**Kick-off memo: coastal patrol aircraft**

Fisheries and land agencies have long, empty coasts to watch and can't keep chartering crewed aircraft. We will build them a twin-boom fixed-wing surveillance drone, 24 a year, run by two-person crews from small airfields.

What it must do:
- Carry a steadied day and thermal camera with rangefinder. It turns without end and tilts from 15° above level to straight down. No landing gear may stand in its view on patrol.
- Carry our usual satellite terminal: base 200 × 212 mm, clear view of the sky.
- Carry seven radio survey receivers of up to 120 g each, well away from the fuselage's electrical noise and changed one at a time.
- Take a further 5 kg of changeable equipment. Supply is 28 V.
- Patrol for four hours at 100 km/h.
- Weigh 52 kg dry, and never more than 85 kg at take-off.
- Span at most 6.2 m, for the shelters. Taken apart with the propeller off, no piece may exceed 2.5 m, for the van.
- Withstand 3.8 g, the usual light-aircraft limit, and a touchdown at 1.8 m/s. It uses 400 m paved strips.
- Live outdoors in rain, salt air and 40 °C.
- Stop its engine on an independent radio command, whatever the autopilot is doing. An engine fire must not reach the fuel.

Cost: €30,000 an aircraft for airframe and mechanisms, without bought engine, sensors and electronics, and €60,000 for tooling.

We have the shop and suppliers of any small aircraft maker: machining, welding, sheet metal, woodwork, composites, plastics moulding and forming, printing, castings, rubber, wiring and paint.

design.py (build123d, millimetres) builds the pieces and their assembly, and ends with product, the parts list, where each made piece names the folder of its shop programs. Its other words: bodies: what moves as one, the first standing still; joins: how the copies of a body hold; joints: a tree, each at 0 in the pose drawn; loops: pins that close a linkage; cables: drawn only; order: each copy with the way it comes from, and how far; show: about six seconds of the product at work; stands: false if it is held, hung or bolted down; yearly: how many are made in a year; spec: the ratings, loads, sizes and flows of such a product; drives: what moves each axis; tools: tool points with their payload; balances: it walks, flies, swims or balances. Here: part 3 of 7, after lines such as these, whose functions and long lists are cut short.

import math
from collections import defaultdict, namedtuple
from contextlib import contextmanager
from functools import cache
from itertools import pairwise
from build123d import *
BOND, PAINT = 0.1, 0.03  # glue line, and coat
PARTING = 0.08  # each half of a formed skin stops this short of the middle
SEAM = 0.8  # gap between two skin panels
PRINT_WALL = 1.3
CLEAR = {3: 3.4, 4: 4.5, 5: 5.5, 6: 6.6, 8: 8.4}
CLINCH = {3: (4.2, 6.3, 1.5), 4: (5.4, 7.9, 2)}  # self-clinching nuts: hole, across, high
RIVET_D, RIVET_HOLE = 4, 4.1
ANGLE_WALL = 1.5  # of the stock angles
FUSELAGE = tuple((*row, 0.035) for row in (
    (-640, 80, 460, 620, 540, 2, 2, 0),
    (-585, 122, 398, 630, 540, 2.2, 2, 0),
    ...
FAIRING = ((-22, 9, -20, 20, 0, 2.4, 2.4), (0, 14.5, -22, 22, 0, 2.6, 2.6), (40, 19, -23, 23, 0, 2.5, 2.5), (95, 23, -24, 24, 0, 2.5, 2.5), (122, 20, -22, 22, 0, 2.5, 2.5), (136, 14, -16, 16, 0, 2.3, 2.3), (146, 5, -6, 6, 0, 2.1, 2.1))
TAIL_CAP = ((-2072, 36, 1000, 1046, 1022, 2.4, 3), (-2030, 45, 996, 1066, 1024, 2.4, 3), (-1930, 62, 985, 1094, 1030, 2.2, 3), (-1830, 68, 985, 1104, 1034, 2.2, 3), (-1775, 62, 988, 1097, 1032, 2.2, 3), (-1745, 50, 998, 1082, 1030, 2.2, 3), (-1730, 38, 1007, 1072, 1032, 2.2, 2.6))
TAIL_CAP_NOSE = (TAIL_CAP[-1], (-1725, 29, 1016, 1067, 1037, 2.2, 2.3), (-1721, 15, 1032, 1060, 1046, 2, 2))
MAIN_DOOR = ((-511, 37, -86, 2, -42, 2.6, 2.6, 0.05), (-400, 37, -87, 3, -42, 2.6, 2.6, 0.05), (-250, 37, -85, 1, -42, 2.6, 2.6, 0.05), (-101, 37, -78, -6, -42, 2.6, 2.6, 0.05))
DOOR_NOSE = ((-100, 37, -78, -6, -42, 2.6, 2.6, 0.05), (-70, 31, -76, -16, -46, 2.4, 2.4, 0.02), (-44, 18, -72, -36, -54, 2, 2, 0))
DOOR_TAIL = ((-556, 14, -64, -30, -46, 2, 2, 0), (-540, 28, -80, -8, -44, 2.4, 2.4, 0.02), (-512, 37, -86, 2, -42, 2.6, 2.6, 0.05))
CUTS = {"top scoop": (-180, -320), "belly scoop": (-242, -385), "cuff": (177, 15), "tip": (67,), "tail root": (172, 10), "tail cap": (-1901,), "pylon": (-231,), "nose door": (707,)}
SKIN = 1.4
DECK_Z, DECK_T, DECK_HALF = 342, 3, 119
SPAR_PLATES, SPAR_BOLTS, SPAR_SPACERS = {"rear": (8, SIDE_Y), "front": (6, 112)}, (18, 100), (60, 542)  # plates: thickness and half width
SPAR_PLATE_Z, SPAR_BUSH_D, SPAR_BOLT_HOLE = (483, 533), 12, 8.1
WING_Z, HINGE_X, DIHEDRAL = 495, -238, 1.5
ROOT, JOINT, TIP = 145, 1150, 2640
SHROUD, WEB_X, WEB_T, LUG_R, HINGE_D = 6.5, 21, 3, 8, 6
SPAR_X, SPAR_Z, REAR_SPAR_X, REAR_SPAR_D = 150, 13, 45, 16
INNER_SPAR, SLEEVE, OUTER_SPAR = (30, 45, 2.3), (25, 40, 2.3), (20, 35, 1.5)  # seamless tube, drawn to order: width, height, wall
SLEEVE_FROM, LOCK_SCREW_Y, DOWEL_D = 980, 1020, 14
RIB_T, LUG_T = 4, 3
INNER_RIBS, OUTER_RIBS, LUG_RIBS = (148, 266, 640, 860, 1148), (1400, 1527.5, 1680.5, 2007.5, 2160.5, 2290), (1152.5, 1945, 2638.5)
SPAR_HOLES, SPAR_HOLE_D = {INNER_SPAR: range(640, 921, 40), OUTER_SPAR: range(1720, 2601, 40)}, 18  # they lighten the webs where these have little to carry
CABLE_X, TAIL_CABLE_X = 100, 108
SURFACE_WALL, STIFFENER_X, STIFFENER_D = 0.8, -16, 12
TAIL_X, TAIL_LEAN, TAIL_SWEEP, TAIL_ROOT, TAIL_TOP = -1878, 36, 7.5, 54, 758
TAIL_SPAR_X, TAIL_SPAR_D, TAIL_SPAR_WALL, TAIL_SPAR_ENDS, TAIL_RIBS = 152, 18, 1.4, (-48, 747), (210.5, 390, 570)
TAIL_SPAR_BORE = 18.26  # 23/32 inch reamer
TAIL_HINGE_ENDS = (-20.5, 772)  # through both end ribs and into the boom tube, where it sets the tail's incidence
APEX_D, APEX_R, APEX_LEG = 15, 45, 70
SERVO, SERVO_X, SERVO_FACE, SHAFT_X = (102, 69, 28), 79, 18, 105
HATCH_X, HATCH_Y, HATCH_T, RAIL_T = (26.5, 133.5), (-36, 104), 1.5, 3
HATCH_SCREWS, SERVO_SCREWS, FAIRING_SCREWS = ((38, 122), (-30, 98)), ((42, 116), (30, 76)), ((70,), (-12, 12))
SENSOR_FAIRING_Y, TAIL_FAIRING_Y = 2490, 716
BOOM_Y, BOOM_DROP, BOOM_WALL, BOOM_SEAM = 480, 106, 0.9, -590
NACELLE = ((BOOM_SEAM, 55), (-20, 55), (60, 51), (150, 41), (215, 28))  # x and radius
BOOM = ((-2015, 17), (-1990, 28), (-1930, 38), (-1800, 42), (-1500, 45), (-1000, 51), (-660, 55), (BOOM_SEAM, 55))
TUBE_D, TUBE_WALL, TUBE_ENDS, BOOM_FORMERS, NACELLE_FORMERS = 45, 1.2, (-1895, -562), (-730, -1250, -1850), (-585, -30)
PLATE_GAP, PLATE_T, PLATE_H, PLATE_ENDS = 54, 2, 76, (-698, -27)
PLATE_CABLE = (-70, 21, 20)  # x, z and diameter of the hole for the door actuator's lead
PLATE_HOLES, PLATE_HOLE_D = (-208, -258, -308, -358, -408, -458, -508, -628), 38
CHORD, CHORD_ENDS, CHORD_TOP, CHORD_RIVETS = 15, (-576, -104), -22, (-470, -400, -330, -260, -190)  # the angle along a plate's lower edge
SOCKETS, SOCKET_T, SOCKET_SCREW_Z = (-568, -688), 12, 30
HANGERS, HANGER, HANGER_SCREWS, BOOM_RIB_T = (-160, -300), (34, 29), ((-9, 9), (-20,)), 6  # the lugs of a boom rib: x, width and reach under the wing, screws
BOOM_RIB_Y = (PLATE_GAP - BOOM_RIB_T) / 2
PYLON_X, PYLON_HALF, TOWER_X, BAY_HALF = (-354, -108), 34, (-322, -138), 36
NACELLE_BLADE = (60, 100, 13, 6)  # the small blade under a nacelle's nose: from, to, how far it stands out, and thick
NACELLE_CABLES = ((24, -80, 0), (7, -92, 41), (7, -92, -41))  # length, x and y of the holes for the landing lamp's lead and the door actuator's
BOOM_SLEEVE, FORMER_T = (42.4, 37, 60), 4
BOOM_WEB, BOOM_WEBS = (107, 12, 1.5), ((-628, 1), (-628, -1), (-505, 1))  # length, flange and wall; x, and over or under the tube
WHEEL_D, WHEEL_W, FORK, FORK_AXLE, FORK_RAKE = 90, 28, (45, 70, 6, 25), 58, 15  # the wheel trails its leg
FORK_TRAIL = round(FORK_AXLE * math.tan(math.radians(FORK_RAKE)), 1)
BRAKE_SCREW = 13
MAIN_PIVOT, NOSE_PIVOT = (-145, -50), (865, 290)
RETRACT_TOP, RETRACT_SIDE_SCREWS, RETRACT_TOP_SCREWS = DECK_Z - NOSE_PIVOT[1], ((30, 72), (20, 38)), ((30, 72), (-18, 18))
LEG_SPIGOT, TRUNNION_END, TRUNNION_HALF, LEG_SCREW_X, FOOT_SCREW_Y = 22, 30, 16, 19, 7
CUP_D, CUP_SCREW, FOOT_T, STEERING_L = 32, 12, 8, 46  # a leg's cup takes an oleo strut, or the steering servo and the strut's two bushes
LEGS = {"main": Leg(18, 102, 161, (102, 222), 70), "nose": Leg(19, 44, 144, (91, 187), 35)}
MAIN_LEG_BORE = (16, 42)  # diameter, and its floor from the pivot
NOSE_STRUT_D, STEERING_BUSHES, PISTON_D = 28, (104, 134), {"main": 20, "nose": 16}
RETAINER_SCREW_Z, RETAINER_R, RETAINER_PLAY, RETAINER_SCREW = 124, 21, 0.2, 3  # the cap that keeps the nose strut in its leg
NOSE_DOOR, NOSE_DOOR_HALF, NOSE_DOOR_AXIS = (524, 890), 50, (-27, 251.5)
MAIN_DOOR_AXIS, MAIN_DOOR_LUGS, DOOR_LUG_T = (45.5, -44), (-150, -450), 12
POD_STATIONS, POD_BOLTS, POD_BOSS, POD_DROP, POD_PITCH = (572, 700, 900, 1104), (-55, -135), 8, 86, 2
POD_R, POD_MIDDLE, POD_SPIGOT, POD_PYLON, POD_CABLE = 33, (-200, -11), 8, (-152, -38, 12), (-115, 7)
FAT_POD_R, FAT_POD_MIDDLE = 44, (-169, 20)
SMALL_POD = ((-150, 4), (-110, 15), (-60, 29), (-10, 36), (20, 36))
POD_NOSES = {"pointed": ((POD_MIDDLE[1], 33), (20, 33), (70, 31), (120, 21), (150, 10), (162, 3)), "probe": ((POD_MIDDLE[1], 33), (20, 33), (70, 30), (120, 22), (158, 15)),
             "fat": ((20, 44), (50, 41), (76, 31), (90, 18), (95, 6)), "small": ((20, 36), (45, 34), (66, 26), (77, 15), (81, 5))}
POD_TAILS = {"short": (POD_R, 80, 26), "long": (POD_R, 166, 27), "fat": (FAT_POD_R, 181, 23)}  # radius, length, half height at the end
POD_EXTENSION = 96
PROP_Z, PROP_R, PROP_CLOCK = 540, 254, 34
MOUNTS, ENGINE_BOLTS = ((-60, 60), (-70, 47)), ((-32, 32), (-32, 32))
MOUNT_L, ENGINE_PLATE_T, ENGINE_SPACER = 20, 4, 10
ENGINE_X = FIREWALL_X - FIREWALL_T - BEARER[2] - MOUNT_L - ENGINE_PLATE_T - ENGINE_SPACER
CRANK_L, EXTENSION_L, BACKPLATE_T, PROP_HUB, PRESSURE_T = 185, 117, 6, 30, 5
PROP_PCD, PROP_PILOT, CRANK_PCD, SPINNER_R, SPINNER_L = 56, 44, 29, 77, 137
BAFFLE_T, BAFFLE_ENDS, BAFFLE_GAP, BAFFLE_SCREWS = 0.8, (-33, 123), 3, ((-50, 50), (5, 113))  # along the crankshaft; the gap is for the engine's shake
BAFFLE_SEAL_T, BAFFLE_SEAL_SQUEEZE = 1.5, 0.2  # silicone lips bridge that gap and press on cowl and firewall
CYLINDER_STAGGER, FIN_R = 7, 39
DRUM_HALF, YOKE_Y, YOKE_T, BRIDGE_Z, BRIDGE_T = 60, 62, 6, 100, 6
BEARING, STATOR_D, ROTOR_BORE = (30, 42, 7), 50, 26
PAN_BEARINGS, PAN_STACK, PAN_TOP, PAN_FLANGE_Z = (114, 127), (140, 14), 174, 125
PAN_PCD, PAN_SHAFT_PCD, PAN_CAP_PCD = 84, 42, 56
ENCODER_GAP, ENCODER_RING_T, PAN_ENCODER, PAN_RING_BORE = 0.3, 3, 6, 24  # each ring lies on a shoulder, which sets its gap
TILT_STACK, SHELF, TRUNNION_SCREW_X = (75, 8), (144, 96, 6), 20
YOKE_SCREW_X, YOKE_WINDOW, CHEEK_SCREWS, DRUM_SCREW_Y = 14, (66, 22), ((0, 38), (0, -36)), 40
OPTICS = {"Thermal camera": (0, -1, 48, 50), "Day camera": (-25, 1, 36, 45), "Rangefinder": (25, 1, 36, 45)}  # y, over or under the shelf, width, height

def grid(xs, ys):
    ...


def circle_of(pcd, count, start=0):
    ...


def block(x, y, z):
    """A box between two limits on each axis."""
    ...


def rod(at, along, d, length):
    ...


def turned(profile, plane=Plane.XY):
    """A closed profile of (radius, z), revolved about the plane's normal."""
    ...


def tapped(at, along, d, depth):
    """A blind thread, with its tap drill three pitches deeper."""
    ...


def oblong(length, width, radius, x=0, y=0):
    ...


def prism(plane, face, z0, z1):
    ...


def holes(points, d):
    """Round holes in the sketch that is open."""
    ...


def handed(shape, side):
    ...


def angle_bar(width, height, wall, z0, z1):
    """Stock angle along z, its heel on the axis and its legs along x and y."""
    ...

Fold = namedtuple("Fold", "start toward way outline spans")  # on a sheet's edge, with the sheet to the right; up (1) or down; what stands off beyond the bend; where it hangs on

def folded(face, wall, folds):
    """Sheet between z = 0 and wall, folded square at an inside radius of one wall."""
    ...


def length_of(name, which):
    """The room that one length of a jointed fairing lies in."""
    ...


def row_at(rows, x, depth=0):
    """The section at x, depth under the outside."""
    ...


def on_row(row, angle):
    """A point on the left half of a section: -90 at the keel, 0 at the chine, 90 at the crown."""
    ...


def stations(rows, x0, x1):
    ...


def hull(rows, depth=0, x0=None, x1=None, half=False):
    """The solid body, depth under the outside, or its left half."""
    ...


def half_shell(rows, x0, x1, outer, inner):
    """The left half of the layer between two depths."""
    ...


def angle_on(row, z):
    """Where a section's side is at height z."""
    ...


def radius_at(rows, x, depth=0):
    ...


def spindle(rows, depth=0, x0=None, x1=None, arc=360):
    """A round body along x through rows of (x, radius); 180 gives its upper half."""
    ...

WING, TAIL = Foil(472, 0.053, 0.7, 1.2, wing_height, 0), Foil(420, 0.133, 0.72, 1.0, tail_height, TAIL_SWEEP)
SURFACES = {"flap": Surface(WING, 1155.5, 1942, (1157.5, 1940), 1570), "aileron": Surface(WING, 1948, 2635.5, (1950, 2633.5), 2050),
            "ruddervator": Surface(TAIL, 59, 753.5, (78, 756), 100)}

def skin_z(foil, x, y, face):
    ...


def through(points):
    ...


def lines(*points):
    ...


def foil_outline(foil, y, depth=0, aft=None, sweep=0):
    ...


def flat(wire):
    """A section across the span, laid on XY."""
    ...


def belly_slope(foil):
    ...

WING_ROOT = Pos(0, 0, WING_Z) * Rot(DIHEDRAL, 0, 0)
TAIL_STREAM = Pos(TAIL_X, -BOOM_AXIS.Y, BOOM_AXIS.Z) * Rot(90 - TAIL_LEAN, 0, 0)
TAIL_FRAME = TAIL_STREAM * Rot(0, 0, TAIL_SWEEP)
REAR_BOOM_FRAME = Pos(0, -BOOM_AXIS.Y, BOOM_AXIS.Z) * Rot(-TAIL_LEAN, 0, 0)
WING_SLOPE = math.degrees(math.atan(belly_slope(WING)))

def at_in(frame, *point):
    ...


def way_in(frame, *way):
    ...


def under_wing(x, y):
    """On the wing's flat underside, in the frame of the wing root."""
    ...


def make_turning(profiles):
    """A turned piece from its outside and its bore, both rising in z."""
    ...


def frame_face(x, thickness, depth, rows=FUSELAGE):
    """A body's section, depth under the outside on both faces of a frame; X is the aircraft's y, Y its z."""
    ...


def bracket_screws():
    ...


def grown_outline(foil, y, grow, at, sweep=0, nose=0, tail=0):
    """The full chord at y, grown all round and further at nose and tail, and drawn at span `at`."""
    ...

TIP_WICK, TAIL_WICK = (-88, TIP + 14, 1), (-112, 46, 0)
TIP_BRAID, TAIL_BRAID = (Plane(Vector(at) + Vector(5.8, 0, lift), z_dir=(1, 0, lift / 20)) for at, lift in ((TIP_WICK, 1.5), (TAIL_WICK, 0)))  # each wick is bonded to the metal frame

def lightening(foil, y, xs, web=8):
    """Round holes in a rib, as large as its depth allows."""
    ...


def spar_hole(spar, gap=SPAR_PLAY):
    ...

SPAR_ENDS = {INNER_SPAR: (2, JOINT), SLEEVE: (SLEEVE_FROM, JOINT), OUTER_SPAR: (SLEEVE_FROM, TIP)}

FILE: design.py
@cache
def make_box_spar(spar):
    """The inner spar, the outer spar, or the sleeve that is bonded on the outer one and slides into the inner."""
    width, height, wall = spar
    y0, y1 = SPAR_ENDS[spar]
    with BuildPart() as tube:
        with BuildSketch(Plane.XZ.offset(-y1)):
            Rectangle(width, height)
            Rectangle(width - 2 * wall, height - 2 * wall, mode=Mode.SUBTRACT)
        extrude(amount=y1 - y0)
        add(rod((0, LOCK_SCREW_Y, 0), (0, 0, -1), CLEAR[5], height), mode=Mode.SUBTRACT)
        if spar == INNER_SPAR:
            add([rod((-width, y, 0), (1, 0, 0), SPAR_BUSH_D + BOND, 2 * width) for y in SPAR_BOLTS], mode=Mode.SUBTRACT)
        if spar in SPAR_HOLES:
            add([rod((-width, y, 0), (1, 0, 0), SPAR_HOLE_D, 2 * width) for y in SPAR_HOLES[spar]], mode=Mode.SUBTRACT)
    return tube.part


SPAR_NUT = (OUTER_SPAR[0] - 2 * OUTER_SPAR[2] - 1, 20, 8)


@cache
def make_spar_nut():
    """Bonded in the outer spar and tapped M5 for the screw that locks the outer wing."""
    with BuildPart() as nut:
        with BuildSketch():
            RectangleRounded(*SPAR_NUT[:2], 2)
            holes([(0, 0)], 5)
        extrude(amount=SPAR_NUT[2] / 2, both=True)
    return nut.part


TUBES = {"rear spar": (REAR_SPAR_D, 0.8, JOINT - INNER_RIBS[0] + RIB_T / 2), "dowel": (DOWEL_D, 1.5, OUTER_RIBS[0] + 4 - JOINT + 70), "wing hinge": (HINGE_D, 1, TIP - JOINT - 0.4),
         "tail hinge": (HINGE_D, 1, TAIL_HINGE_ENDS[1] - TAIL_HINGE_ENDS[0]), "tail spar": (TAIL_SPAR_D, TAIL_SPAR_WALL, TAIL_SPAR_ENDS[1] - TAIL_SPAR_ENDS[0]),
         **{name: (STIFFENER_D, 0.8, surface.ribs[1] - surface.ribs[0] + RIB_T) for name, surface in SURFACES.items()}}  # diameter, wall, length


@cache
def make_tube(name):
    d, wall, length = TUBES[name]
    with BuildPart() as tube:
        with BuildSketch():
            Circle(d / 2)
            Circle(d / 2 - wall, mode=Mode.SUBTRACT)
        extrude(amount=length)
    return tube.part


def underside_threads(xs, y, d, depth):
    """Square to the wing's underside, and counted from it."""
    return [((x - HINGE_X, skin_z(WING, x - HINGE_X, y, -1), 0), (belly_slope(WING), 1, 0), d, depth) for x in xs]


def hardpoint_threads():
    return underside_threads(POD_BOLTS, POD_STATIONS[-1], 4, 12)


def hanger_screws():
    """x and z, in the frame of the wing root."""
    return [(x + dx, round(under_wing(x, BOOM_Y).position.Z) + dz) for x in HANGERS for dx, dz in grid(*HANGER_SCREWS)]


@cache
def make_hardpoint():
    """A yoke round the spar, tapped M4 from below for a pod."""
    xs, y = [x - HINGE_X for x in POD_BOLTS], POD_STATIONS[-1]
    foot = lambda x: (x, skin_z(WING, x, y, -1) + WING.wall + BOND)
    with BuildPart() as yoke:
        with BuildSketch():
            Polygon(foot(xs[1] - 8), foot(xs[0] + 7), (xs[0] + 7, 2), (SPAR_X + 21, 6), (SPAR_X + 21, 40), (SPAR_X - 21, 40), (SPAR_X - 21, 4), (xs[1] - 8, 4), align=None)
            spar_hole(INNER_SPAR)
        extrude(amount=4, both=True)
        add([tapped(*thread) for thread in hardpoint_threads()], mode=Mode.SUBTRACT)
    return yoke.part


@cache
def make_boom_rib():
    """Two of them carry a boom on both spars; the boom plates are screwed to their lugs in shear."""
    y = BOOM_Y + BOOM_RIB_Y + BOOM_RIB_T / 2
    with BuildPart() as rib:
        with BuildSketch():
            add(flat(foil_outline(WING, y, WING.wall + BOND / 2, -84)) & oblong(400, 200, 1, SPAR_X + 24 - 200))
            add([oblong(HANGER[0], HANGER[1] + 12, 5, x - HINGE_X, round(under_wing(x, BOOM_Y).position.Z) + 6 - HANGER[1] / 2) for x in HANGERS])
            spar_hole(INNER_SPAR)
            holes([(REAR_SPAR_X, SPAR_Z)], REAR_SPAR_D + BOND)
            holes([(x - HINGE_X, z) for x, z in hanger_screws()], 4)
            lightening(WING, y, (106, 10, -28), 9)
        extrude(amount=BOOM_RIB_T / 2, both=True)
    return rib.part


# Servo hatch and linkage

@cache
def make_hatch(servo):
    """Carries a servo, or else a power node, which comes out with it on its leads."""
    with BuildPart() as hatch:
        with BuildSketch():
            add(oblong(HATCH_X[1] - HATCH_X[0], HATCH_Y[1] - HATCH_Y[0], 5, sum(HATCH_X) / 2, sum(HATCH_Y) / 2))
            holes(grid(*HATCH_SCREWS), CLEAR[3])
            if servo:
                add(oblong(50, 17, 2, SHAFT_X, 0.5), mode=Mode.SUBTRACT)
                holes(grid(*SERVO_SCREWS), CLEAR[4])
                holes(grid(*FAIRING_SCREWS), CLINCH[3][0])
        extrude(amount=HATCH_T / 2, both=True)
    return hatch.part


@cache
def make_hatch_rail():
    """Bonded inside the skin at each end of a hatch"""
    with BuildPart() as rail:
        with BuildSketch():
            add(oblong(HATCH_X[1] - HATCH_X[0] - 2, 21, 2, 0, 4.5))
            add(oblong(68, 20, 4, 0, -7), mode=Mode.SUBTRACT)
            holes([(x - sum(HATCH_X) / 2, 0) for x in HATCH_SCREWS[0]], 3)
        extrude(amount=RAIL_T / 2, both=True)
    return rail.part


def double_d(d, flats):
    with BuildSketch() as sketch:
        Circle(d / 2)
        Rectangle(flats, 2 * d, mode=Mode.INTERSECT)
    return sketch.face()


@cache
def make_fairing(screwed):
    """The teardrop over a pushrod, cut away behind for the surface's swing; bonded where it covers only a sensor."""
    with BuildPart() as fairing:
        add(hull(FAIRING))
        add(hull(FAIRING, 1.3, FAIRING[0][0] + (-2 if screwed else 4), 140), mode=Mode.SUBTRACT)
        add(block((-40, 160), (-40, 40), (0, 40)), mode=Mode.SUBTRACT)
        if screwed:
            for x, y in grid(*FAIRING_SCREWS):
                add(rod((x, y, 0), (0, 0, -1), 10, 30) & hull(FAIRING, 0.5))
                add([rod((x, y, 0), (0, 0, -1), CLEAR[3], 5), rod((x, y, -4), (0, 0, -1), 6.6, 30)], mode=Mode.SUBTRACT)
            add(Pos(9, 0, 0) * Rot(0, -35, 0) * block((-80, 0), (-40, 40), (0, 60)), mode=Mode.SUBTRACT)
        else:
            add(Pos(9, 0, 0) * Rot(0, -20, 0) * block((-80, 0), (-40, 40), (0, 60)), mode=Mode.SUBTRACT)
    return fairing.part


@cache
def make_tail_blister():
    """The small blister under the apex; a plain solid"""
    rows = ((136, 3), (152, 9), (180, 13), (200, 11), (212, 4))
    skin = Pos(0, -TAIL_FAIRING_Y - 20, 0) * Face(foil_outline(TAIL, TAIL_FAIRING_Y, -0.22))
    with BuildPart() as blister:
        add(Pos(0, 0, skin_z(TAIL, 190, TAIL_FAIRING_Y, -1)) * spindle(rows))
        add(Solid.extrude(skin, (0, 40, 0)), mode=Mode.SUBTRACT)
    return blister.part


# Tail root and apex

@cache
def make_tail_root(which):
    """A length of the fillet between a tail panel and its boom, in the panel's streamwise frame."""
    shift = Pos(-TAIL_ROOT * math.tan(math.radians(TAIL_SWEEP)), 0, 0)
    section = lambda y, grow, nose: shift * grown_outline(TAIL, TAIL_ROOT, grow, y, TAIL_SWEEP, nose)
    with BuildPart() as root:
        add(Solid.make_loft([section(12, 2.5, 60), section(36, 2.2, 26), section(46, 0.8, 7), section(TAIL_ROOT - BOND, 0, 0)]))
        add(Solid.extrude(Face(shift * Pos(0, -TAIL_ROOT, 0) * foil_outline(TAIL, TAIL_ROOT, 2.5, -70, TAIL_SWEEP)), (0, TAIL_ROOT - 2.5, 0)), mode=Mode.SUBTRACT)
        add(Pos(-TAIL_X, 0, 0) * spindle(BOOM, -BOND, BOOM[0][0], -1480), mode=Mode.SUBTRACT)
        add([Rot(0, 0, TAIL_SWEEP) * rod((x, 0, 0), (0, 1, 0), d, 70) for x, d in ((TAIL_SPAR_X, TAIL_SPAR_D + 0.6), (TAIL_CABLE_X, 12), (0, HINGE_D + 0.6))], mode=Mode.SUBTRACT)
        add([Pos(TAIL_WICK) * block((-30, 6), (-3.9, 3.9), (-12, 12)), TAIL_BRAID * rod((0, 0, -2), (0, 0, 1), 2.5, 38)], mode=Mode.SUBTRACT)
        add(length_of("tail root", which), mode=Mode.INTERSECT)
    return root.part


def apex_path():
    """The joiner's start, its heading, and the corner where the two tail spars would meet."""
    base, heading = at_in(TAIL_FRAME, TAIL_SPAR_X, 0, 0), way_in(TAIL_FRAME, 0, 1, 0)
    return base + heading * (TAIL_SPAR_ENDS[1] - APEX_LEG), heading, base + heading * (-base.Y / heading.Y)


@cache
def make_apex_joiner():
    """A bent tube bonded into both tail spars"""
    start, heading, corner = apex_path()
    with BuildPart() as joiner:
        with BuildLine() as path:
            FilletPolyline(start, corner, (start.X, -start.Y, start.Z), radius=APEX_R)
        with BuildSketch(Plane(start, z_dir=heading)):
            Circle(APEX_D / 2)
            Circle(APEX_D / 2 - 1.5, mode=Mode.SUBTRACT)
        sweep(path=path.wire())
    return joiner.part


APEX_LAMP = Plane((TAIL_CAP_NOSE[-1][0], 0, 1046), z_dir=(1, 0, 0))

@cache
def make_tail_cap(which):
    """A length of the cap over the apex; it stands on both top ribs."""
    below = lambda lift: [handed(TAIL_STREAM * block((-400, 400), (TAIL_TOP + lift, TAIL_TOP - 200), (-200, 200)), side) for side in (1, -1)]
    with BuildPart() as cap:
        add((hull(TAIL_CAP) + hull(TAIL_CAP_NOSE)).cut(*below(BOND)))
        add(hull(TAIL_CAP, PRINT_WALL, TAIL_CAP[0][0] + 3, TAIL_CAP[-1][0] - 4).cut(*below(BOND + PRINT_WALL)), mode=Mode.SUBTRACT)
        add([handed(TAIL_FRAME * block((TAIL_SPAR_X - 60, TAIL_SPAR_X + 12), (700, 790), (-10.5, 10.5)), side) for side in (1, -1)], mode=Mode.SUBTRACT)
        for side in (1, -1):  # a cup stops each hinge rod
            add(handed(TAIL_FRAME * block((-8, 8), (750, TAIL_HINGE_ENDS[1] + 2.5), (-16, 7)), side).cut(*below(BOND + PRINT_WALL / 2)))
            add(handed(TAIL_FRAME * block((-6, 6), (750, TAIL_HINGE_ENDS[1] + 0.3), (-14, 5)), side), mode=Mode.SUBTRACT)
        add(block((apex_path()[2].X - 10, apex_path()[2].X + 16), (-48, 48), (980, 1080)), mode=Mode.SUBTRACT)
        add(APEX_LAMP * rod((0, 0, -20), (0, 0, 1), 10.2, 30), mode=Mode.SUBTRACT)
        add(length_of("tail cap", which), mode=Mode.INTERSECT)
    return cap.part


# ---------------------------------------------------------------- booms

def spindle_shell(rows, wall, x0, x1):
    """The upper half of a round skin."""
    outer, inner = (Edge.make_spline([(x, radius_at(rows, x, depth), 0) for x in stations(rows, x0, x1)]) for depth in (0, wall))
    return Solid.revolve(Face(Wire([outer, *lines(outer @ 1, inner @ 1), inner, *lines(inner @ 0, outer @ 0)])), 180, Axis.X)


def tail_crossing(x):
    """The line along a tail panel, x ahead of its hinge, in the rear boom's frame."""
    frame = REAR_BOOM_FRAME.inverse() * TAIL_FRAME
    point, way = at_in(frame, x, 0, 0), way_in(frame, 0, 1, 0)
    return Axis(point - way * (point.Z / way.Z), way)


def boom_openings(name, upper):
    """Outlines that are routed out of a half skin, seen from its outside."""
    if name == "nacelle":
        x0, x1 = TOWER_X if upper else (MAIN_DOOR[0][0] + 6, MAIN_DOOR[-1][0])
        bay = oblong(x1 - x0, 2 * (PYLON_HALF - 2 if upper else BAY_HALF), 4, (x0 + x1) / 2)
        return [bay, oblong(11, 11, 5.4, SOCKETS[0])] if upper else [bay + oblong(90, WHEEL_W + 8, 12, x0 - 2) + oblong(30, FORK[0] + 9, 5, x0 - 7)] + [oblong(length, 7, 3.4, *at) for length, *at in NACELLE_CABLES]
    crossings = [tail_crossing(x) for x in (TAIL_SPAR_X, TAIL_CABLE_X, 0)]
    return [oblong(length, width, width / 2 - 0.1, line.position.X + 42 * line.direction.X) for line, length, width in zip(crossings, (22, 14, 9), (20, 12, 7))] * upper


def boom_holes(name, upper):
    """Where a driver reaches the retract unit's screws through a half skin, and the way in; the holes are taped over for flight"""
    screws = [(x, abs(z)) for x, z in plate_screws()[1] if name == "nacelle" and (z > 0) == upper]
    return [((x, side * math.sqrt(NACELLE[0][1] ** 2 - (z - 5) ** 2), z), (0, -side, 0)) for x, z in screws for side in (1, -1)]


@cache
def make_boom_skin(name, upper):
    """Half of a nacelle or of a rear boom, hollow side down."""
    rows = NACELLE if name == "nacelle" else BOOM
    x0, x1 = (BOOM_SEAM + SEAM / 2, rows[-1][0]) if name == "nacelle" else (rows[0][0], BOOM_SEAM - SEAM / 2)
    with BuildPart() as skin:
        add(spindle_shell(rows, BOOM_WALL, x0, x1))
        split(bisect_by=Plane.XY.offset(PARTING))
        for outline in boom_openings(name, upper):
            add(prism(Plane.XY, outline, 10, 70), mode=Mode.SUBTRACT)
        for at, way in boom_holes(name, upper):
            add(rod(at, way, 9, 12), mode=Mode.SUBTRACT)
    return skin.part


@cache
def make_nacelle_cap():
    x, r = NACELLE[-1]
    with BuildPart() as cap:
        with BuildSketch(Plane.XZ):
            with BuildLine():
                Polyline((9, 17), (5.1, 17), (5.1, 11), (22.5, -2), (22.5, -5), (r - BOOM_WALL - 0.3, -5), (r - BOOM_WALL - 0.3, 0), (r, 0))
                ThreePointArc((r, 0), (21.5, 11.5), (9, 17))
            make_face()
        revolve(axis=Axis.Z)
    return cap.part


@cache
def make_nacelle_blade():
    (x0, x1, out, thick), r = NACELLE_BLADE, dict(NACELLE)[NACELLE_BLADE[0]]
    with BuildPart() as blade:
        with BuildSketch(Plane.XZ):
            Polygon((x0, 6 - r), (x0 + 2, -r - out), (x1 - 12, 3 - r - out), (x1, 6 - r), align=None)
        extrude(amount=thick / 2, both=True)
        add(spindle(NACELLE, -BOND, x0 - 10, x1 + 10), mode=Mode.SUBTRACT)
    return blade.part


def hanger_frame(x):
    """Against the wing, in the boom's frame."""
    return Pos(0, -BOOM_Y, BOOM_DROP) * under_wing(x, BOOM_Y) * Rot(0, WING_SLOPE, 0) * Pos(0, 0, -0.05)


def plate_screws():
    """x and z of the screws in a boom plate: hangers, retract unit, front socket, rear socket."""
    hangers = [(x, z + BOOM_DROP) for x, z in hanger_screws()]
    return hangers, [(MAIN_PIVOT[0] + x, MAIN_PIVOT[1] + z) for x, z in grid(*RETRACT_SIDE_SCREWS)], *(grid((x,), (SOCKET_SCREW_Z, -SOCKET_SCREW_Z)) for x in SOCKETS)


@cache
def make_boom_plate():
    """Two of them carry the boom tube and the main gear, and hang from the wing. X is the aircraft's x, Y its z"""
    (x0, x1), h = PLATE_ENDS, PLATE_H / 2
    front, rear = (at_in(hanger_frame(x), dx, 0, -0.8) for x, dx in zip(HANGERS, (17, -17)))
    with BuildPart() as plate:
        with BuildSketch():
            Polygon((x0, -h), (x1, -h), (x1, h), (front.X, h), (front.X, front.Z), (rear.X, rear.Z), (rear.X, h), (x0, h), align=None)
            holes(plate_screws()[0] + grid(CHORD_RIVETS, (-SOCKET_SCREW_Z,)), RIVET_HOLE)  # the screws in the lugs fit closely too
            holes([p for screws in plate_screws()[1:] for p in screws], CLEAR[4])
            holes(grid(PLATE_HOLES, (0,)), PLATE_HOLE_D)
            holes([PLATE_CABLE[:2]], PLATE_CABLE[2])
            add(oblong(100, 34, 16, -230, 60), mode=Mode.SUBTRACT)
        extrude(amount=PLATE_T / 2, both=True)
    return plate.part


@cache
def make_boom_web():
    """A folded channel bonded between the boom plates, for the rudders' side force"""
    length, flange, wall = BOOM_WEB
    with BuildPart() as web:
        with BuildSketch(Plane.YZ):
            add(oblong(PLATE_GAP, 2 * flange, 2 * wall, 0, flange))
            add(oblong(PLATE_GAP - 2 * wall, 2 * (flange - wall), wall, 0, flange), mode=Mode.SUBTRACT)
            add(oblong(2 * PLATE_GAP, 2 * flange, 1, 0, 0), mode=Mode.INTERSECT)
        extrude(amount=length / 2, both=True)
    return web.part


def on_chord(x, z):
    return z < CHORD_TOP and x < CHORD_ENDS[1]


def chord_holes():
    """x and diameter: rivets, and the screws of retract unit and front socket."""
    return [(x, RIVET_HOLE) for x in CHORD_RIVETS] + [(x, CLEAR[4]) for screws in plate_screws()[1:3] for x, z in screws if on_chord(x, z)]


@cache
def make_boom_chord(side):
    """Keeps a boom plate's lower edge from buckling along the wheel bay. X runs down, Y outward, Z aft on side -1 and forward on side 1"""
    with BuildPart() as chord_angle:
        add(angle_bar(CHORD, CHORD, ANGLE_WALL, *sorted(side * x for x in CHORD_ENDS)))
        add([rod((CHORD_TOP + SOCKET_SCREW_Z, 0, side * x), (0, 1, 0), d, ANGLE_WALL) for x, d in chord_holes()], mode=Mode.SUBTRACT)
    return chord_angle.part


@cache
def make_boom_socket():
    """The boom tube slides into two of these; a bolt through the front one locks it"""
    r = TUBE_D / 2 + 0.05
    with BuildPart() as socket:
        Box(PLATE_GAP, PLATE_H, SOCKET_T)
        add(turned([(0, -6), (r + 0.5, -6), (r, -5.5), (r, 5.5), (r + 0.5, 6), (0, 6)]), mode=Mode.SUBTRACT)
        add([tapped((side * PLATE_GAP / 2, y, 0), (-side, 0, 0), 4, 10) for y, side in grid((SOCKET_SCREW_Z, -SOCKET_SCREW_Z), (1, -1))], mode=Mode.SUBTRACT)
        add([rod((0, 0, 0), (0, 1, 0), CLEAR[5], PLATE_H), rod((0, 0, 0), (0, -1, 0), 5, PLATE_H)], mode=Mode.SUBTRACT)
    return socket.part


@cache
def make_former(x):
    """A plywood ring between the skin and the boom tube or plates"""
    rows = NACELLE if x in NACELLE_FORMERS else BOOM
    with BuildPart() as former:
        with BuildSketch():
            Circle(round(min(radius_at(rows, x + end * FORMER_T / 2, BOOM_WALL) for end in (1, -1)) - 0.06, 2))
            if rows is NACELLE:
                Rectangle(PLATE_GAP + 2 * PLATE_T + BOND, PLATE_H + BOND, mode=Mode.SUBTRACT)
            else:
                holes([(0, 0)], TUBE_D + BOND)
        extrude(amount=FORMER_T / 2, both=True)
    return former.part


def boom_tube_holes(side):
    """Point on the axis, direction, diameter and whether it goes through both walls."""
    spar, cable, hinge = (tail_crossing(x) for x in (TAIL_SPAR_X, TAIL_CABLE_X, 0))
    upright = way_in(Rot(TAIL_LEAN - DIHEDRAL, 0, 0), 0, 0, 1)
    return [(spar.position, spar.direction, TAIL_SPAR_BORE, True), (cable.position, cable.direction, 12, False), (hinge.position, hinge.direction, HINGE_D + 0.1, False),
            (Vector(SOCKETS[0], 0, 0), Vector(0, upright.Y * side, upright.Z), CLEAR[5], True)]


@cache
def make_boom_tube(side):
    """Side 1 is the right, as for the tail"""
    with BuildPart() as tube:
        with BuildSketch(Plane.YZ.offset(TUBE_ENDS[0])):
            Circle(TUBE_D / 2)
            Circle(TUBE_D / 2 - TUBE_WALL, mode=Mode.SUBTRACT)
        extrude(amount=TUBE_ENDS[1] - TUBE_ENDS[0])
        add([rod(at - way * 30 * both, way, d, 60) for at, way, d, both in boom_tube_holes(side)], mode=Mode.SUBTRACT)
    return tube.part


@cache
def make_boom_sleeve():
    """Thickens the tube's wall where the tail spar crosses it"""
    outside, bore, length = BOOM_SLEEVE
    way = tail_crossing(TAIL_SPAR_X).direction
    with BuildPart() as sleeve:
        add(rod((-length / 2, 0, 0), (1, 0, 0), outside, length))
        add([rod((-length / 2, 0, 0), (1, 0, 0), bore, length), rod(way * -30, way, TAIL_SPAR_BORE, 60)], mode=Mode.SUBTRACT)
    return sleeve.part


@cache
def make_pylon(which):
    """A length of the fairing between nacelle and wing."""
    (x0, x1), top = PYLON_X, hanger_frame(sum(HANGERS) / 2)
    plan = lambda wall: oblong(x1 - x0 - 2 * wall, 2 * (PYLON_HALF - wall), PYLON_HALF - 1 - wall, (x0 + x1) / 2)
    with BuildPart() as pylon:
        add(prism(Plane.XY, plan(0), 40, 110) & length_of("pylon", which))
        add(prism(Plane.XY, plan(PRINT_WALL), 30, 120), mode=Mode.SUBTRACT)
        add([rod((x0 - 5, 0, 0), (1, 0, 0), 2 * (NACELLE[0][1] + BOND), x1 - x0 + 10), top * block((-150, 150), (-50, 50), (-0.3, 30))], mode=Mode.SUBTRACT)
        add([rod((x, -50, z), (0, 1, 0), 9, 100) for x, z in plate_screws()[0]], mode=Mode.SUBTRACT)  # for the driver; taped over for flight
    return pylon.part


# ---------------------------------------------------------------- landing gear

def leg_profile(kind):
    """Outside and bore of a leg, as radius and distance from the pivot."""
    (r, floor, end), spigot, cup = LEGS[kind][:3], LEG_SPIGOT / 2 - 0.02, CUP_D / 2 + 0.02
    return ([(spigot - 0.5, 5), (spigot, 5.5), (spigot, TRUNNION_END), (13, TRUNNION_END), (13, floor - 11), (r, floor - 5), (r, end)],
            [(0, floor), (cup, floor), (cup, end - 0.5), (cup + 0.5, end)])


def leg_holes(kind):
    """Distance from the pivot, direction and diameter of the holes in a cup's wall: two screws, the servo's plug or the strut's valve, and the retainer's threads."""
    z = LEGS[kind].floor + CUP_SCREW
    nose = [(RETAINER_SCREW_Z, (0, side, 0), RETAINER_SCREW) for side in (1, -1)]
    return [(z, (0, side, 0), CLEAR[4]) for side in (1, -1)] + [(z, (1, 0, 0), 12)] + nose * (kind == "nose")


@cache
def make_leg(kind):
    outside, bore = leg_profile(kind)
    with BuildPart() as leg:
        with BuildSketch(Plane.XZ):
            Polygon((0, outside[0][1]), *outside, *bore[::-1], align=None)
        revolve(axis=Axis.Z)
        add([rod((-LEG_SPIGOT, 0, LEG_SCREW_X), (1, 0, 0), CLEAR[4], 2 * LEG_SPIGOT)] + [rod((0, 0, z), way, d, CUP_D) for z, way, d in leg_holes(kind)], mode=Mode.SUBTRACT)
        if kind == "main":
            add(rod((0, 0, MAIN_LEG_BORE[1]), (0, 0, 1), MAIN_LEG_BORE[0], LEGS[kind].floor), mode=Mode.SUBTRACT)
    return leg.part


def retainer_profile():
    """Outside and bore, as radius and distance from the pivot."""
    mouth, lip, seat, neck = RETAINER_SCREW_Z - 7, LEGS["nose"].end + 6 + RETAINER_PLAY, LEGS["nose"].radius + 0.04, NOSE_STRUT_D / 2 + 0.3
    return ((RETAINER_R, mouth), (RETAINER_R, lip + 2.5)), ((seat + 0.5, mouth), (seat, mouth + 0.5), (seat, lip), (neck, lip), (neck, lip + 2.5))


@cache
def make_strut_retainer():
    """Screwed to the nose leg; its lip lies under the strut's collar and takes the pull of strut, fork and wheel."""
    with BuildPart() as retainer:
        add(make_turning(retainer_profile()))
        add(rod((0, -30, RETAINER_SCREW_Z), (0, 1, 0), CLEAR[RETAINER_SCREW], 60), mode=Mode.SUBTRACT)
    return retainer.part


@cache
def make_fork():
    """A slanted slice of channel."""
    width, reach, wall, length = FORK
    trail, axle = reach * math.tan(math.radians(FORK_RAKE)), Vector(FORK_TRAIL, 0, FORK_AXLE)
    with BuildPart() as fork:
        with BuildSketch(Plane.XZ):
            Polygon((-length / 2, 0), (length / 2, 0), (trail + length / 2, reach), (trail - length / 2, reach), align=None)
        extrude(amount=width / 2, both=True)
        add(block((-length, 2 * length), (wall - width / 2, width / 2 - wall), (wall, reach)), mode=Mode.SUBTRACT)
        add([rod((0, y, 0), (0, 0, 1), CLEAR[5], wall) for y in (FOOT_SCREW_Y, -FOOT_SCREW_Y)], mode=Mode.SUBTRACT)
        add([rod(axle, (0, -1, 0), CLEAR[6], width), rod(axle, (0, 1, 0), 6, width), rod(axle - Vector(0, 0, BRAKE_SCREW), (0, 1, 0), CLEAR[4], width)], mode=Mode.SUBTRACT)
    return fork.part


DOOR_EDGE = MAIN_DOOR[0][4] - 1


@cache
def make_main_door():
    """The long blister under the nacelle, which covers leg and wheel."""
    half = half_shell(MAIN_DOOR, MAIN_DOOR[0][0], MAIN_DOOR[-1][0], 0, BOOM_WALL) & block((-600, 0), (-5, 50), (-100, DOOR_EDGE))
    with BuildPart() as door:
        add(half)
        mirror(about=Plane.XZ)
    return door.part


DOOR_LAMP = Plane((DOOR_NOSE[-1][0], 0, -64), z_dir=(1, 0, 0))


@cache
def make_door_fairing(front):
    """The blister's fixed nose, which holds a landing lamp, or its tail, which swings with the door."""
    rows = DOOR_NOSE if front else DOOR_TAIL
    x0, x1 = rows[0][0], rows[-1][0]
    with BuildPart() as fairing:
        add(hull(rows))
        add(hull(rows, PRINT_WALL, x0 - 2, x1 - 4) if front else hull(rows, 2.4, x0 + 4, x1 + 2), mode=Mode.SUBTRACT)
        add(rod((x0 - 5, 0, 0), (1, 0, 0), 2 * (NACELLE[0][1] + (BOND if front else SEAM)), x1 - x0 + 10), mode=Mode.SUBTRACT)
        if front:
            add(DOOR_LAMP * rod((0, 0, -8), (0, 0, 1), 10.2, 9), mode=Mode.SUBTRACT)
        else:  # the lap that is bonded into the door
            add((hull(MAIN_DOOR, BOOM_WALL + BOND, x1 - 0.5, x1 + 9) - hull(MAIN_DOOR, 3, x1 - 2, x1 + 10)) & block((x1 - 2, x1 + 10), (-40, 40), (-100, -60)))
    return fairing.part


def door_pin_hole(driven):
    """Two flats for the actuator's shaft, or a running fit on the pin."""
    return double_d(4.15, 3.15) if driven else Face(Wire.make_circle(2.15))


@cache
def make_main_door_lug(driven):
    """Bonded on the door's wall. X is the boom's y, Y its z, from the hinge."""
    wall = MAIN_DOOR[0][1] - MAIN_DOOR_AXIS[0]
    with BuildPart() as lug:
        with BuildSketch():
            Circle(5)
            Polygon((wall + 0.1, 0.8), (wall - 0.5, -8), (-4, -8), (3, -4), (0, 0.8), align=None)
            add(door_pin_hole(driven), mode=Mode.SUBTRACT)
        extrude(amount=DOOR_LUG_T / 2, both=True)
    return lug.part


@cache
def make_main_door_bracket(driven):
    """A saddle on the nacelle that holds the door's actuator or its pin."""
    y, z = MAIN_DOOR_AXIS
    with BuildPart() as bracket:
        with BuildSketch():
            Circle(7.6)
            Polygon((-5, 5), (0, 0), (7.6, 0), (7.6, 26), (0, 26), align=None)
            holes([(-y, -z)], 2 * (NACELLE[0][1] + BOND))
            holes([(0, 0)], 12.2 if driven else 4.1)
        extrude(amount=10, both=True)
    return bracket.part


@cache
def make_nose_door(end):
    """The front (end 1) or rear length of the nose gear's door."""
    x0, x1 = sorted((CUTS["nose door"][0] + end * BOND / 2, NOSE_DOOR[end > 0]))
    y, z = NOSE_DOOR_AXIS
    outside = hull(FUSELAGE, 0, x0 - 15, x1 + 15)
    face = Plane((x1 if end > 0 else x0, y, z), x_dir=(0, 1, 0), z_dir=(-end, 0, 0))
    with BuildPart() as door:
        add(outside & block((x0, x1), (2 - NOSE_DOOR_HALF, NOSE_DOOR_HALF), (200, 280)))
        add(hull(FUSELAGE, 2.4, x0 - 20, x1 + 20), mode=Mode.SUBTRACT)
        add((prism(face, oblong(12, 36, 5.9, 0, 12 * end), 0, DOOR_LUG_T) + block((x0, x1), (y - 8, y - 6), (220, z - 5))) & hull(FUSELAGE, 1, x0 - 10, x1 + 10))
        add(prism(face, door_pin_hole(end < 0), 0, DOOR_LUG_T), mode=Mode.SUBTRACT)
    return door.part


@cache
def make_nose_door_bracket(driven):
    """Hangs from the deck and holds the door's actuator or its pin. X is the aircraft's y, Y its z, from the hinge."""
    ys, top = [y - NOSE_DOOR_AXIS[0] for x, y in bracket_screws()[:2]], DECK_Z - NOSE_DOOR_AXIS[1]
    with BuildPart() as bracket:
        with BuildSketch():
            Circle(7.4)
            Polygon((-6.8, -2.5), (5, 3), (ys[0] + 6, top - 12), (ys[0] + 6, top), (ys[1] - 6, top), (ys[1] - 6, top - 12), align=None)
            holes([(0, 0)], 12.2 if driven else 4.1)
        extrude(amount=7, both=True)
        add([rod((y, top, 0), (0, -1, 0), 2.2, 10) for y in ys], mode=Mode.SUBTRACT)
    return bracket.part


# ---------------------------------------------------------------- sensor pods

def pod_frame(y):
    """On a pod's axis."""
    x = sum(POD_BOLTS) / 2
    return WING_ROOT * under_wing(x, POD_STATIONS[0]) * Pos(0, y - POD_STATIONS[0], -POD_DROP) * Rot(0, -POD_PITCH, 0) * Pos(-x, 0, 0)


def pylon_top(x):
    """On a pod's pylon, against the wing."""
    return pod_frame(POD_STATIONS[0]).inverse() * WING_ROOT * under_wing(x, POD_STATIONS[0]) * Rot(0, WING_SLOPE, 0) * Pos(0, 0, -0.05)


@cache
def make_pod_body(kind):
    """The length that hangs from the wing on two screws: plain, fat or small."""
    r, (x0, x1) = {"plain": (POD_R, POD_MIDDLE), "fat": (FAT_POD_R, FAT_POD_MIDDLE), "small": (SMALL_POD[-1][1], (-70, SMALL_POD[-1][0]))}[kind]
    rear, front, half = POD_PYLON
    with BuildPart() as body:
        add(spindle(SMALL_POD) if kind == "small" else rod((x0, 0, 0), (1, 0, 0), 2 * r, x1 - x0))
        add(prism(Plane.XY, oblong(front - rear, 2 * half, half - 0.1, (rear + front) / 2), -2, 100))
        add(prism(Plane.XY, oblong(22, 9, 4.4, min(x1 - 13, -10)), -r - 9, -r + 4))  # the small fairing underneath
        add(spindle(SMALL_POD, PRINT_WALL, x0 - 30, x1 - POD_SPIGOT - 2) if kind == "small" else rod((x0, 0, 0), (1, 0, 0), 2 * (r - PRINT_WALL), x1 - x0), mode=Mode.SUBTRACT)
        if kind == "small":
            add(rod((x1, 0, 0), (-1, 0, 0), 2 * (r - PRINT_WALL), 22), mode=Mode.SUBTRACT)
        add(pylon_top(rear) * block((-20, 150), (-20, 20), (0, 40)), mode=Mode.SUBTRACT)
        for x in POD_BOLTS:  # a boss passes through the skin and seats on the hardpoint
            seat = under_wing(x, POD_STATIONS[-1]).position.Z - under_wing(x, POD_STATIONS[0]).position.Z + WING.wall + BOND
            add(pylon_top(x) * rod((0, 0, -1), (0, 0, 1), POD_BOSS, round(seat + 1.04, 2)))
        add([pylon_top(x) * rod((0, 0, z), (0, 0, -1), d, 140) for x in POD_BOLTS for z, d in ((3, CLEAR[4]), (-6, 8))], mode=Mode.SUBTRACT)
        add(prism(Plane.XY, oblong(POD_BOLTS[0] - POD_BOLTS[1] - 16, 2 * (half - PRINT_WALL), 6, sum(POD_BOLTS) / 2), 0, 100), mode=Mode.SUBTRACT)
    return body.part


def pod_spigot(x, r, way):
    """The ring that is bonded into the next length, which lies that way along x."""
    inner = r - PRINT_WALL - BOND
    return turned([(inner, POD_SPIGOT), (inner - 1.2, POD_SPIGOT), (inner - 1.2, -0.5), (r - PRINT_WALL + 0.2, -4), (r - PRINT_WALL + 0.2, 0), (inner, 0)], Plane((x, 0, 0), z_dir=(way, 0, 0)))


@cache
def make_pod_nose(kind):
    rows = POD_NOSES[kind]
    (x0, r), (x1, tip) = rows[0], rows[-1]
    with BuildPart() as nose:
        add(spindle(rows))
        add(spindle(rows, PRINT_WALL, x0, x1 - 7), mode=Mode.SUBTRACT)
        add(pod_spigot(x0, r, -1))
        if kind == "probe":
            add(rod((x1, 0, 0), (-1, 0, 0), 10.2, 10), mode=Mode.SUBTRACT)
    return nose.part


@cache
def make_pod_extension():
    with BuildPart() as extension:
        add(rod((0, 0, 0), (-1, 0, 0), 2 * POD_R, POD_EXTENSION))
        add(rod((0, 0, 0), (-1, 0, 0), 2 * (POD_R - PRINT_WALL), POD_EXTENSION), mode=Mode.SUBTRACT)
        add(pod_spigot(0, POD_R, 1))
    return extension.part


@cache
def make_pod_tail(kind):
    """Narrows to an upright edge; it starts at x = 0."""
    r, length, high = POD_TAILS[kind]
    section = lambda t, wall=0: Plane.YZ.offset(-length * t) * Wire([Edge.make_ellipse(r - (r - 5) * t ** 2.2 - wall, r - (r - high) * t ** 1.5 - wall + 0.01)])
    with BuildPart() as tail:
        add(Solid.make_loft([section(t) for t in (0, 0.25, 0.5, 0.75, 1)]))
        add(Solid.make_loft([section(t, PRINT_WALL + 0.4 * t) for t in (0, 0.25, 0.5, 0.75, 0.96)]), mode=Mode.SUBTRACT)
        add(pod_spigot(0, r, 1))
    return tail.part


@cache
def make_pod_fin():
    """The fin under the outer left pod."""
    x0 = POD_MIDDLE[0]
    with BuildPart() as fin:
        with BuildSketch(Plane.XZ):
            Polygon((x0 + 4, -POD_R + 2), (x0 + 70, -POD_R - 36), (x0 + 128, -POD_R - 34), (x0 + 134, -POD_R + 2), align=None)
        extrude(amount=3, both=True)
        add(pylon_top(POD_BOLTS[1]) * rod((0, 0, -POD_DROP), (0, 0, -1), 11, 64))  # the driver reaches the pod's rear screw through this boss
        add([pylon_top(POD_BOLTS[1]) * rod((0, 0, -POD_DROP), (0, 0, -1), 8, 90), rod((x0, 0, 0), (1, 0, 0), 2 * (POD_R + BOND), 200)], mode=Mode.SUBTRACT)
    return fin.part


# ---------------------------------------------------------------- power module: z runs aft along the crankshaft, y down

@cache
def make_engine_plate():
    """Stands on the four rubber mounts"""
    mounts = [(y, -z) for y, z in grid(*MOUNTS)]
    with BuildPart() as plate:
        with BuildSketch():
            add(oblong(146, MOUNTS[1][1] - MOUNTS[1][0] + 26, 13, 0, -sum(MOUNTS[1]) / 2))
            holes(mounts + grid(*ENGINE_BOLTS), CLEAR[6])
            holes([(0, 0)], 56)
            add([oblong(76, 50, 20, 0, y) for y in (-70, 76)] + [oblong(50, 66, 20, x, 6) for x in (-72, 72)], mode=Mode.SUBTRACT)
        extrude(amount=ENGINE_PLATE_T / 2, both=True)
    return plate.part


def cylinder_outlines(gap):
    """Foot, fins and plug of both cylinders, seen from above."""
    return [oblong(length, 2 * (r + gap), 2, side * x, MUFFLER_Z + side * CYLINDER_STAGGER) for side in (1, -1) for length, r, x in ((20, 30, 46), (83, FIN_R, 92), (20, 8, 135))]


def baffle_sheet():
    """Deck, wall and fold of the baffle. X runs across, Y aft along the crankshaft, Z up."""
    (front, rear), gap = BAFFLE_ENDS, 1.5
    section = lambda along: row_at(FUSELAGE, ENGINE_X - along, SKIN + BAFFLE_GAP)
    edge = [(math.floor(on_row(row := section(along), angle_on(row, PROP_Z)).Y), along) for along in (front, 20, 70, rear)]
    nose, half = 31 + gap, edge[-1][0]
    with BuildSketch() as deck:
        Polygon(*edge, *[(-x, y) for x, y in edge[::-1]], align=None)
        Polygon((-42 - gap, -12), (42 + gap, -12), (42 + gap, 109), (nose, rear), (-nose, rear), (-42 - gap, 109), align=None, mode=Mode.SUBTRACT)
        add(oblong(150, 12, 2, 0, -ENGINE_SPACER - 5), mode=Mode.SUBTRACT)
        add(cylinder_outlines(gap), mode=Mode.SUBTRACT)
        holes(grid(*BAFFLE_SCREWS), CLEAR[4])
    foot = PROP_Z + 2 * BAFFLE_T
    with BuildSketch() as wall:
        add(Pos(0, -foot) * frame_face(ENGINE_X - rear - 2 * BAFFLE_T, BAFFLE_T, SKIN + BAFFLE_GAP))
        Rectangle(2 * half, 200, align=(Align.CENTER, Align.MIN), mode=Mode.INTERSECT)
        holes([(0, 0)], 2 * nose)
        holes([(y, PROP_Z + MOUNTS[1][1] - foot) for y in MOUNTS[0]], 12)  # for the driver
    return deck.face(), BAFFLE_T, (Fold((0, rear), (1, rear), 1, wall.face(), ((-half, -nose), (nose, half))),)


@cache
def make_baffle():
    """Shuts off the top of the cowl, so that the top scoop's air can leave only down through the cylinders' fins"""
    return folded(*baffle_sheet())


def cowl_plan(start, end):
    """The inside of the cowl on the baffle's deck, between two places along the crankshaft, and a little more."""
    section = lambda along: row_at(FUSELAGE, ENGINE_X - along, SKIN - BAFFLE_SEAL_SQUEEZE)
    edge = [Vector(on_row(row := section(along), angle_on(row, PROP_Z + BAFFLE_T)).Y, along) for along in (start + (end - start) * k / 6 for k in range(7))]
    other = [Vector(-p.X, p.Y) for p in edge[::-1]]
    return Face(Wire([through(edge), *lines(edge[-1], other[0]), through(other), *lines(other[-1], edge[0])]))


@cache
def make_baffle_seal():
    """Bonded on the baffle's deck with silicone adhesive; it lies against cowl and crankcase, and keeps off the hot fins"""
    crankcase = [(40, 0), (40, 10), (42, 10), (42, 108), (31, 122), (31, 130)]
    with BuildPart() as seal:
        with BuildSketch():
            add(cowl_plan(-ENGINE_SPACER, BAFFLE_ENDS[1]))
            Polygon(*crankcase, *[(-x, y) for x, y in crankcase[::-1]], align=None, mode=Mode.SUBTRACT)
            add(cylinder_outlines(3), mode=Mode.SUBTRACT)
            holes(grid(*BAFFLE_SCREWS), 9)
        extrude(amount=BAFFLE_SEAL_T)
    return seal.part


@cache
def make_baffle_front_seal():
    """From the firewall to the engine plate, and through the plate's openings"""
    with BuildPart() as seal:
        with BuildSketch():
            add(cowl_plan(BAFFLE_ENDS[0] - BAFFLE_GAP - BAFFLE_SEAL_SQUEEZE, -ENGINE_SPACER))
            add([oblong(19.4, 2 * ENGINE_PLATE_T, 0.3, side * 37.4, -ENGINE_SPACER) for side in (1, -1)], mode=Mode.SUBTRACT)
        extrude(amount=BAFFLE_SEAL_T)
    return seal.part


BAFFLE_WALL = BAFFLE_ENDS[1] + BAFFLE_T  # its front face


@cache
def make_baffle_wall_seal():
    """Bonded on the baffle's rear wall, from the crankcase to the cowl; it is peeled back from the holes for the driver. X runs across, Y up"""
    with BuildPart() as seal:
        with BuildSketch():
            add(Pos(0, -PROP_Z) * frame_face(ENGINE_X - BAFFLE_WALL, 0, SKIN - BAFFLE_SEAL_SQUEEZE))
            with Locations((0, BAFFLE_T + BAFFLE_SEAL_T)):
                Rectangle(400, 200, align=(Align.CENTER, Align.MIN), mode=Mode.INTERSECT)
            holes([(0, 0)], 62)
            add([oblong(70, 26, 10, side * 80, 23) for side in (1, -1)], mode=Mode.SUBTRACT)
        extrude(amount=BAFFLE_SEAL_T)
    return seal.part


EXTENSION_FLOOR, PILOT_R = 8, PROP_PILOT / 2 - 0.03
EXTENSION = (((22, 0), (22, EXTENSION_L - 14), (34, EXTENSION_L - 7), (34, EXTENSION_L), (PILOT_R, EXTENSION_L), (PILOT_R, EXTENSION_L + 9.5), (PILOT_R - 0.5, EXTENSION_L + 10)),
             ((6.02, 0), (6.02, EXTENSION_FLOOR), (19.5, EXTENSION_FLOOR), (19.5, EXTENSION_L + 10)))


@cache
def make_prop_extension():
    """Carries the propeller out of the cowl"""
    with BuildPart() as extension:
        add(make_turning(EXTENSION))
        add([rod((x, y, 0), (0, 0, 1), CLEAR[5], EXTENSION_FLOOR) for x, y in circle_of(CRANK_PCD, 6)], mode=Mode.SUBTRACT)
        add([rod((x, y, EXTENSION_L), (0, 0, -1), 5, 13) for x, y in circle_of(PROP_PCD, 6, 30 + PROP_CLOCK)], mode=Mode.SUBTRACT)
    return extension.part


def spinner_screws():
    """On the spinner's outside, between the blades."""
    return [Plane((x, y, BACKPLATE_T / 2), z_dir=(x, y, 0)) for x, y in circle_of(2 * SPINNER_R, 3, 60)]


def backplate_threads():
    return [((x, y, 0), (-x, -y, 0), 3, 7) for x, y in circle_of(2 * SPINNER_R - 4.4, 3, 60)]


@cache
def make_backplate():
    with BuildPart() as plate:
        with BuildSketch():
            Circle(SPINNER_R - 2.2)
            holes([(0, 0)], PROP_PILOT + 0.1)
            holes(circle_of(PROP_PCD, 6, 30), CLEAR[5])
            holes(circle_of(104, 9), 28)
        extrude(amount=BACKPLATE_T / 2, both=True)
        add([tapped(*thread) for thread in backplate_threads()], mode=Mode.SUBTRACT)
    return plate.part


@cache
def make_pressure_plate():
    with BuildPart() as plate:
        with BuildSketch():
            Circle(35)
            holes([(0, 0)], 40)
            holes(circle_of(PROP_PCD, 6, 30), CLEAR[5])
        extrude(amount=PRESSURE_T / 2, both=True)
    return plate.part


# ---------------------------------------------------------------- camera ball

def pan_housing_profile():
    """Outside and bore"""
    low, high, seat, width = PAN_BEARINGS[0] - 2, PAN_BEARINGS[1], BEARING[1] / 2 + 0.012, BEARING[2]
    stator = STATOR_D / 2 + 0.03
    return (((25, low), (25, PAN_FLANGE_Z), (48, PAN_FLANGE_Z), (48, PAN_FLANGE_Z + 6), (31, PAN_FLANGE_Z + 6), (31, PAN_TOP - 0.5), (30.5, PAN_TOP)),
            ((19.5, low), (19.5, low + 2), (seat, low + 2), (seat, high + width), (23.8, high + width + 1),
             (23.8, PAN_STACK[0]), (stator, PAN_STACK[0]), (stator, PAN_TOP - 0.5), (stator + 0.5, PAN_TOP)))


@cache
def make_pan_housing():
    with BuildPart() as housing:
        add(make_turning(pan_housing_profile()))
        add([rod((x, y, PAN_FLANGE_Z), (0, 0, 1), 5, 6) for x, y in circle_of(PAN_PCD, 4, 45)], mode=Mode.SUBTRACT)
        add([tapped((x, y, PAN_TOP), (0, 0, -1), 3, 7) for x, y in circle_of(PAN_CAP_PCD, 4)], mode=Mode.SUBTRACT)
    return housing.part


SHAFT_FOOT, CLIP_Z, JOURNAL, ROTOR_SEAT = BRIDGE_Z + BRIDGE_T, PAN_BEARINGS[1] + BEARING[2], BEARING[0] / 2 - 0.012, ROTOR_BORE / 2 - 0.02
PAN_RING_Z = PAN_TOP - PAN_ENCODER - ENCODER_GAP - ENCODER_RING_T

PAN_SHAFT = (((27, SHAFT_FOOT), (27, SHAFT_FOOT + 5), (16.5, SHAFT_FOOT + 5), (16.5, PAN_BEARINGS[0]), (JOURNAL, PAN_BEARINGS[0]), (JOURNAL, CLIP_Z), (14.3, CLIP_Z), (14.3, CLIP_Z + 1.6),
              (JOURNAL, CLIP_Z + 1.6), (JOURNAL, PAN_STACK[0] - 2.4), (JOURNAL - 0.4, PAN_STACK[0] - 2), (ROTOR_SEAT, PAN_STACK[0] - 2), (ROTOR_SEAT, PAN_RING_Z),
              (PAN_RING_BORE / 2 - 0.02, PAN_RING_Z), (PAN_RING_BORE / 2 - 0.02, 167.5), (PAN_RING_BORE / 2 - 0.5, 168)), ((9, SHAFT_FOOT), (9, 168)))
TRUNNION = (((25, SHELF[1] / 2), (25, SHELF[1] / 2 + 5), (16.5, SHELF[1] / 2 + 5), (16.5, YOKE_Y), (JOURNAL, YOKE_Y), (JOURNAL, TILT_STACK[0] - 2.5), (JOURNAL - 0.5, TILT_STACK[0] - 2),
             (ROTOR_SEAT, TILT_STACK[0] - 2), (ROTOR_SEAT, 84.5), (ROTOR_SEAT - 0.5, 85)), ((9, SHELF[1] / 2), (9, 85)))
BEARING_SPACER = tuple(((r, PAN_BEARINGS[0] + BEARING[2]), (r, PAN_BEARINGS[1])) for r in (20.9, 19.2))


@cache
def make_pan_shaft():
    with BuildPart() as shaft:
        add(make_turning(PAN_SHAFT))
        add([rod((x, y, SHAFT_FOOT), (0, 0, 1), 4, 5) for x, y in circle_of(PAN_SHAFT_PCD, 4, 45)], mode=Mode.SUBTRACT)
    return shaft.part


@cache
def make_trunnion():
    with BuildPart() as trunnion:
        add(make_turning(TRUNNION))
        add([rod((x, 0, SHELF[1] / 2), (0, 0, 1), CLEAR[3], 5) for x in (TRUNNION_SCREW_X, -TRUNNION_SCREW_X)], mode=Mode.SUBTRACT)
    return trunnion.part


@cache
def make_pan_cap():
    """Holds the slip ring and the encoder's head"""
    with BuildPart() as cap:
        with BuildSketch():
            Circle(32)
            holes([(0, 0)], 12.6)
            holes(circle_of(PAN_CAP_PCD, 4), CLEAR[3])
            holes([(-15, 15)], 7)
        extrude(amount=1, both=True)
    return cap.part


YOKE_SCREWS = grid((YOKE_SCREW_X, -YOKE_SCREW_X), (YOKE_Y + YOKE_T / 2, -YOKE_Y - YOKE_T / 2))


@cache
def make_bridge():
    """Joins the two yoke arms under the pan shaft; the cables leave by its slot"""
    with BuildPart() as bridge:
        with BuildSketch():
            add(oblong(44, 2 * (YOKE_Y + YOKE_T + 3), 4))
            Circle(27)
            add(oblong(10, 100, 4.9), mode=Mode.SUBTRACT)
            holes(circle_of(PAN_SHAFT_PCD, 4, 45), CLEAR[4])
            holes(YOKE_SCREWS, CLEAR[3])
        extrude(amount=BRIDGE_T / 2, both=True)
    return bridge.part


def yoke_outline():
    with BuildSketch() as outline:
        Circle(28)
        add(oblong(20, 2 * 44, 9.9))
        with Locations((0, BRIDGE_Z / 2)):
            Rectangle(40, BRIDGE_Z)
        fillet([v for v in outline.vertices() if abs(math.hypot(v.X, v.Y) - 28) < 0.01], 5)
    return outline.face()


YOKE_HUB = TILT_STACK[0] + TILT_STACK[1] + 1 - YOKE_Y
YOKE_BORES = ((BEARING[1] + 0.024, 0, BEARING[2]), (39, BEARING[2], BEARING[2] + 1.5), (47.6, BEARING[2] + 1.5, TILT_STACK[0] - YOKE_Y), (STATOR_D + 0.06, TILT_STACK[0] - YOKE_Y, YOKE_HUB))  # diameter, from, to


@cache
def make_yoke_arm():
    """Y runs up to the bridge, Z out along the tilt axis"""
    with BuildPart() as arm:
        extrude(yoke_outline(), YOKE_T, dir=(0, 0, 1))
        add(rod((0, 0, 0), (0, 0, 1), 56, YOKE_HUB))
        add([rod((0, 0, z0), (0, 0, 1), d, z1 - z0) for d, z0, z1 in YOKE_BORES], mode=Mode.SUBTRACT)
        add([rod((x, y, 0), (0, 0, 1), d, YOKE_T) for x, y, d in [(*p, 3) for p in CHEEK_SCREWS] + [(0, *YOKE_WINDOW)]], mode=Mode.SUBTRACT)
        add([tapped((x, BRIDGE_Z, YOKE_T / 2), (0, -1, 0), 3, 8) for x in (YOKE_SCREW_X, -YOKE_SCREW_X)], mode=Mode.SUBTRACT)
    return arm.part


def optic_screws(name):
    y = OPTICS[name][0]
    return grid((-25, 15), (y * 1.2,))


def shelf_edge_holes():
    """Point and direction of the M3 holes for the trunnions and the two halves of the drum."""
    return ([((x, side * SHELF[1] / 2, 0), (0, -side, 0)) for x, side in grid((TRUNNION_SCREW_X, -TRUNNION_SCREW_X), (1, -1))]
            + [((end * SHELF[0] / 2, y, 0), (-end, 0, 0)) for end, y in grid((1, -1), (DRUM_SCREW_Y, -DRUM_SCREW_Y))])
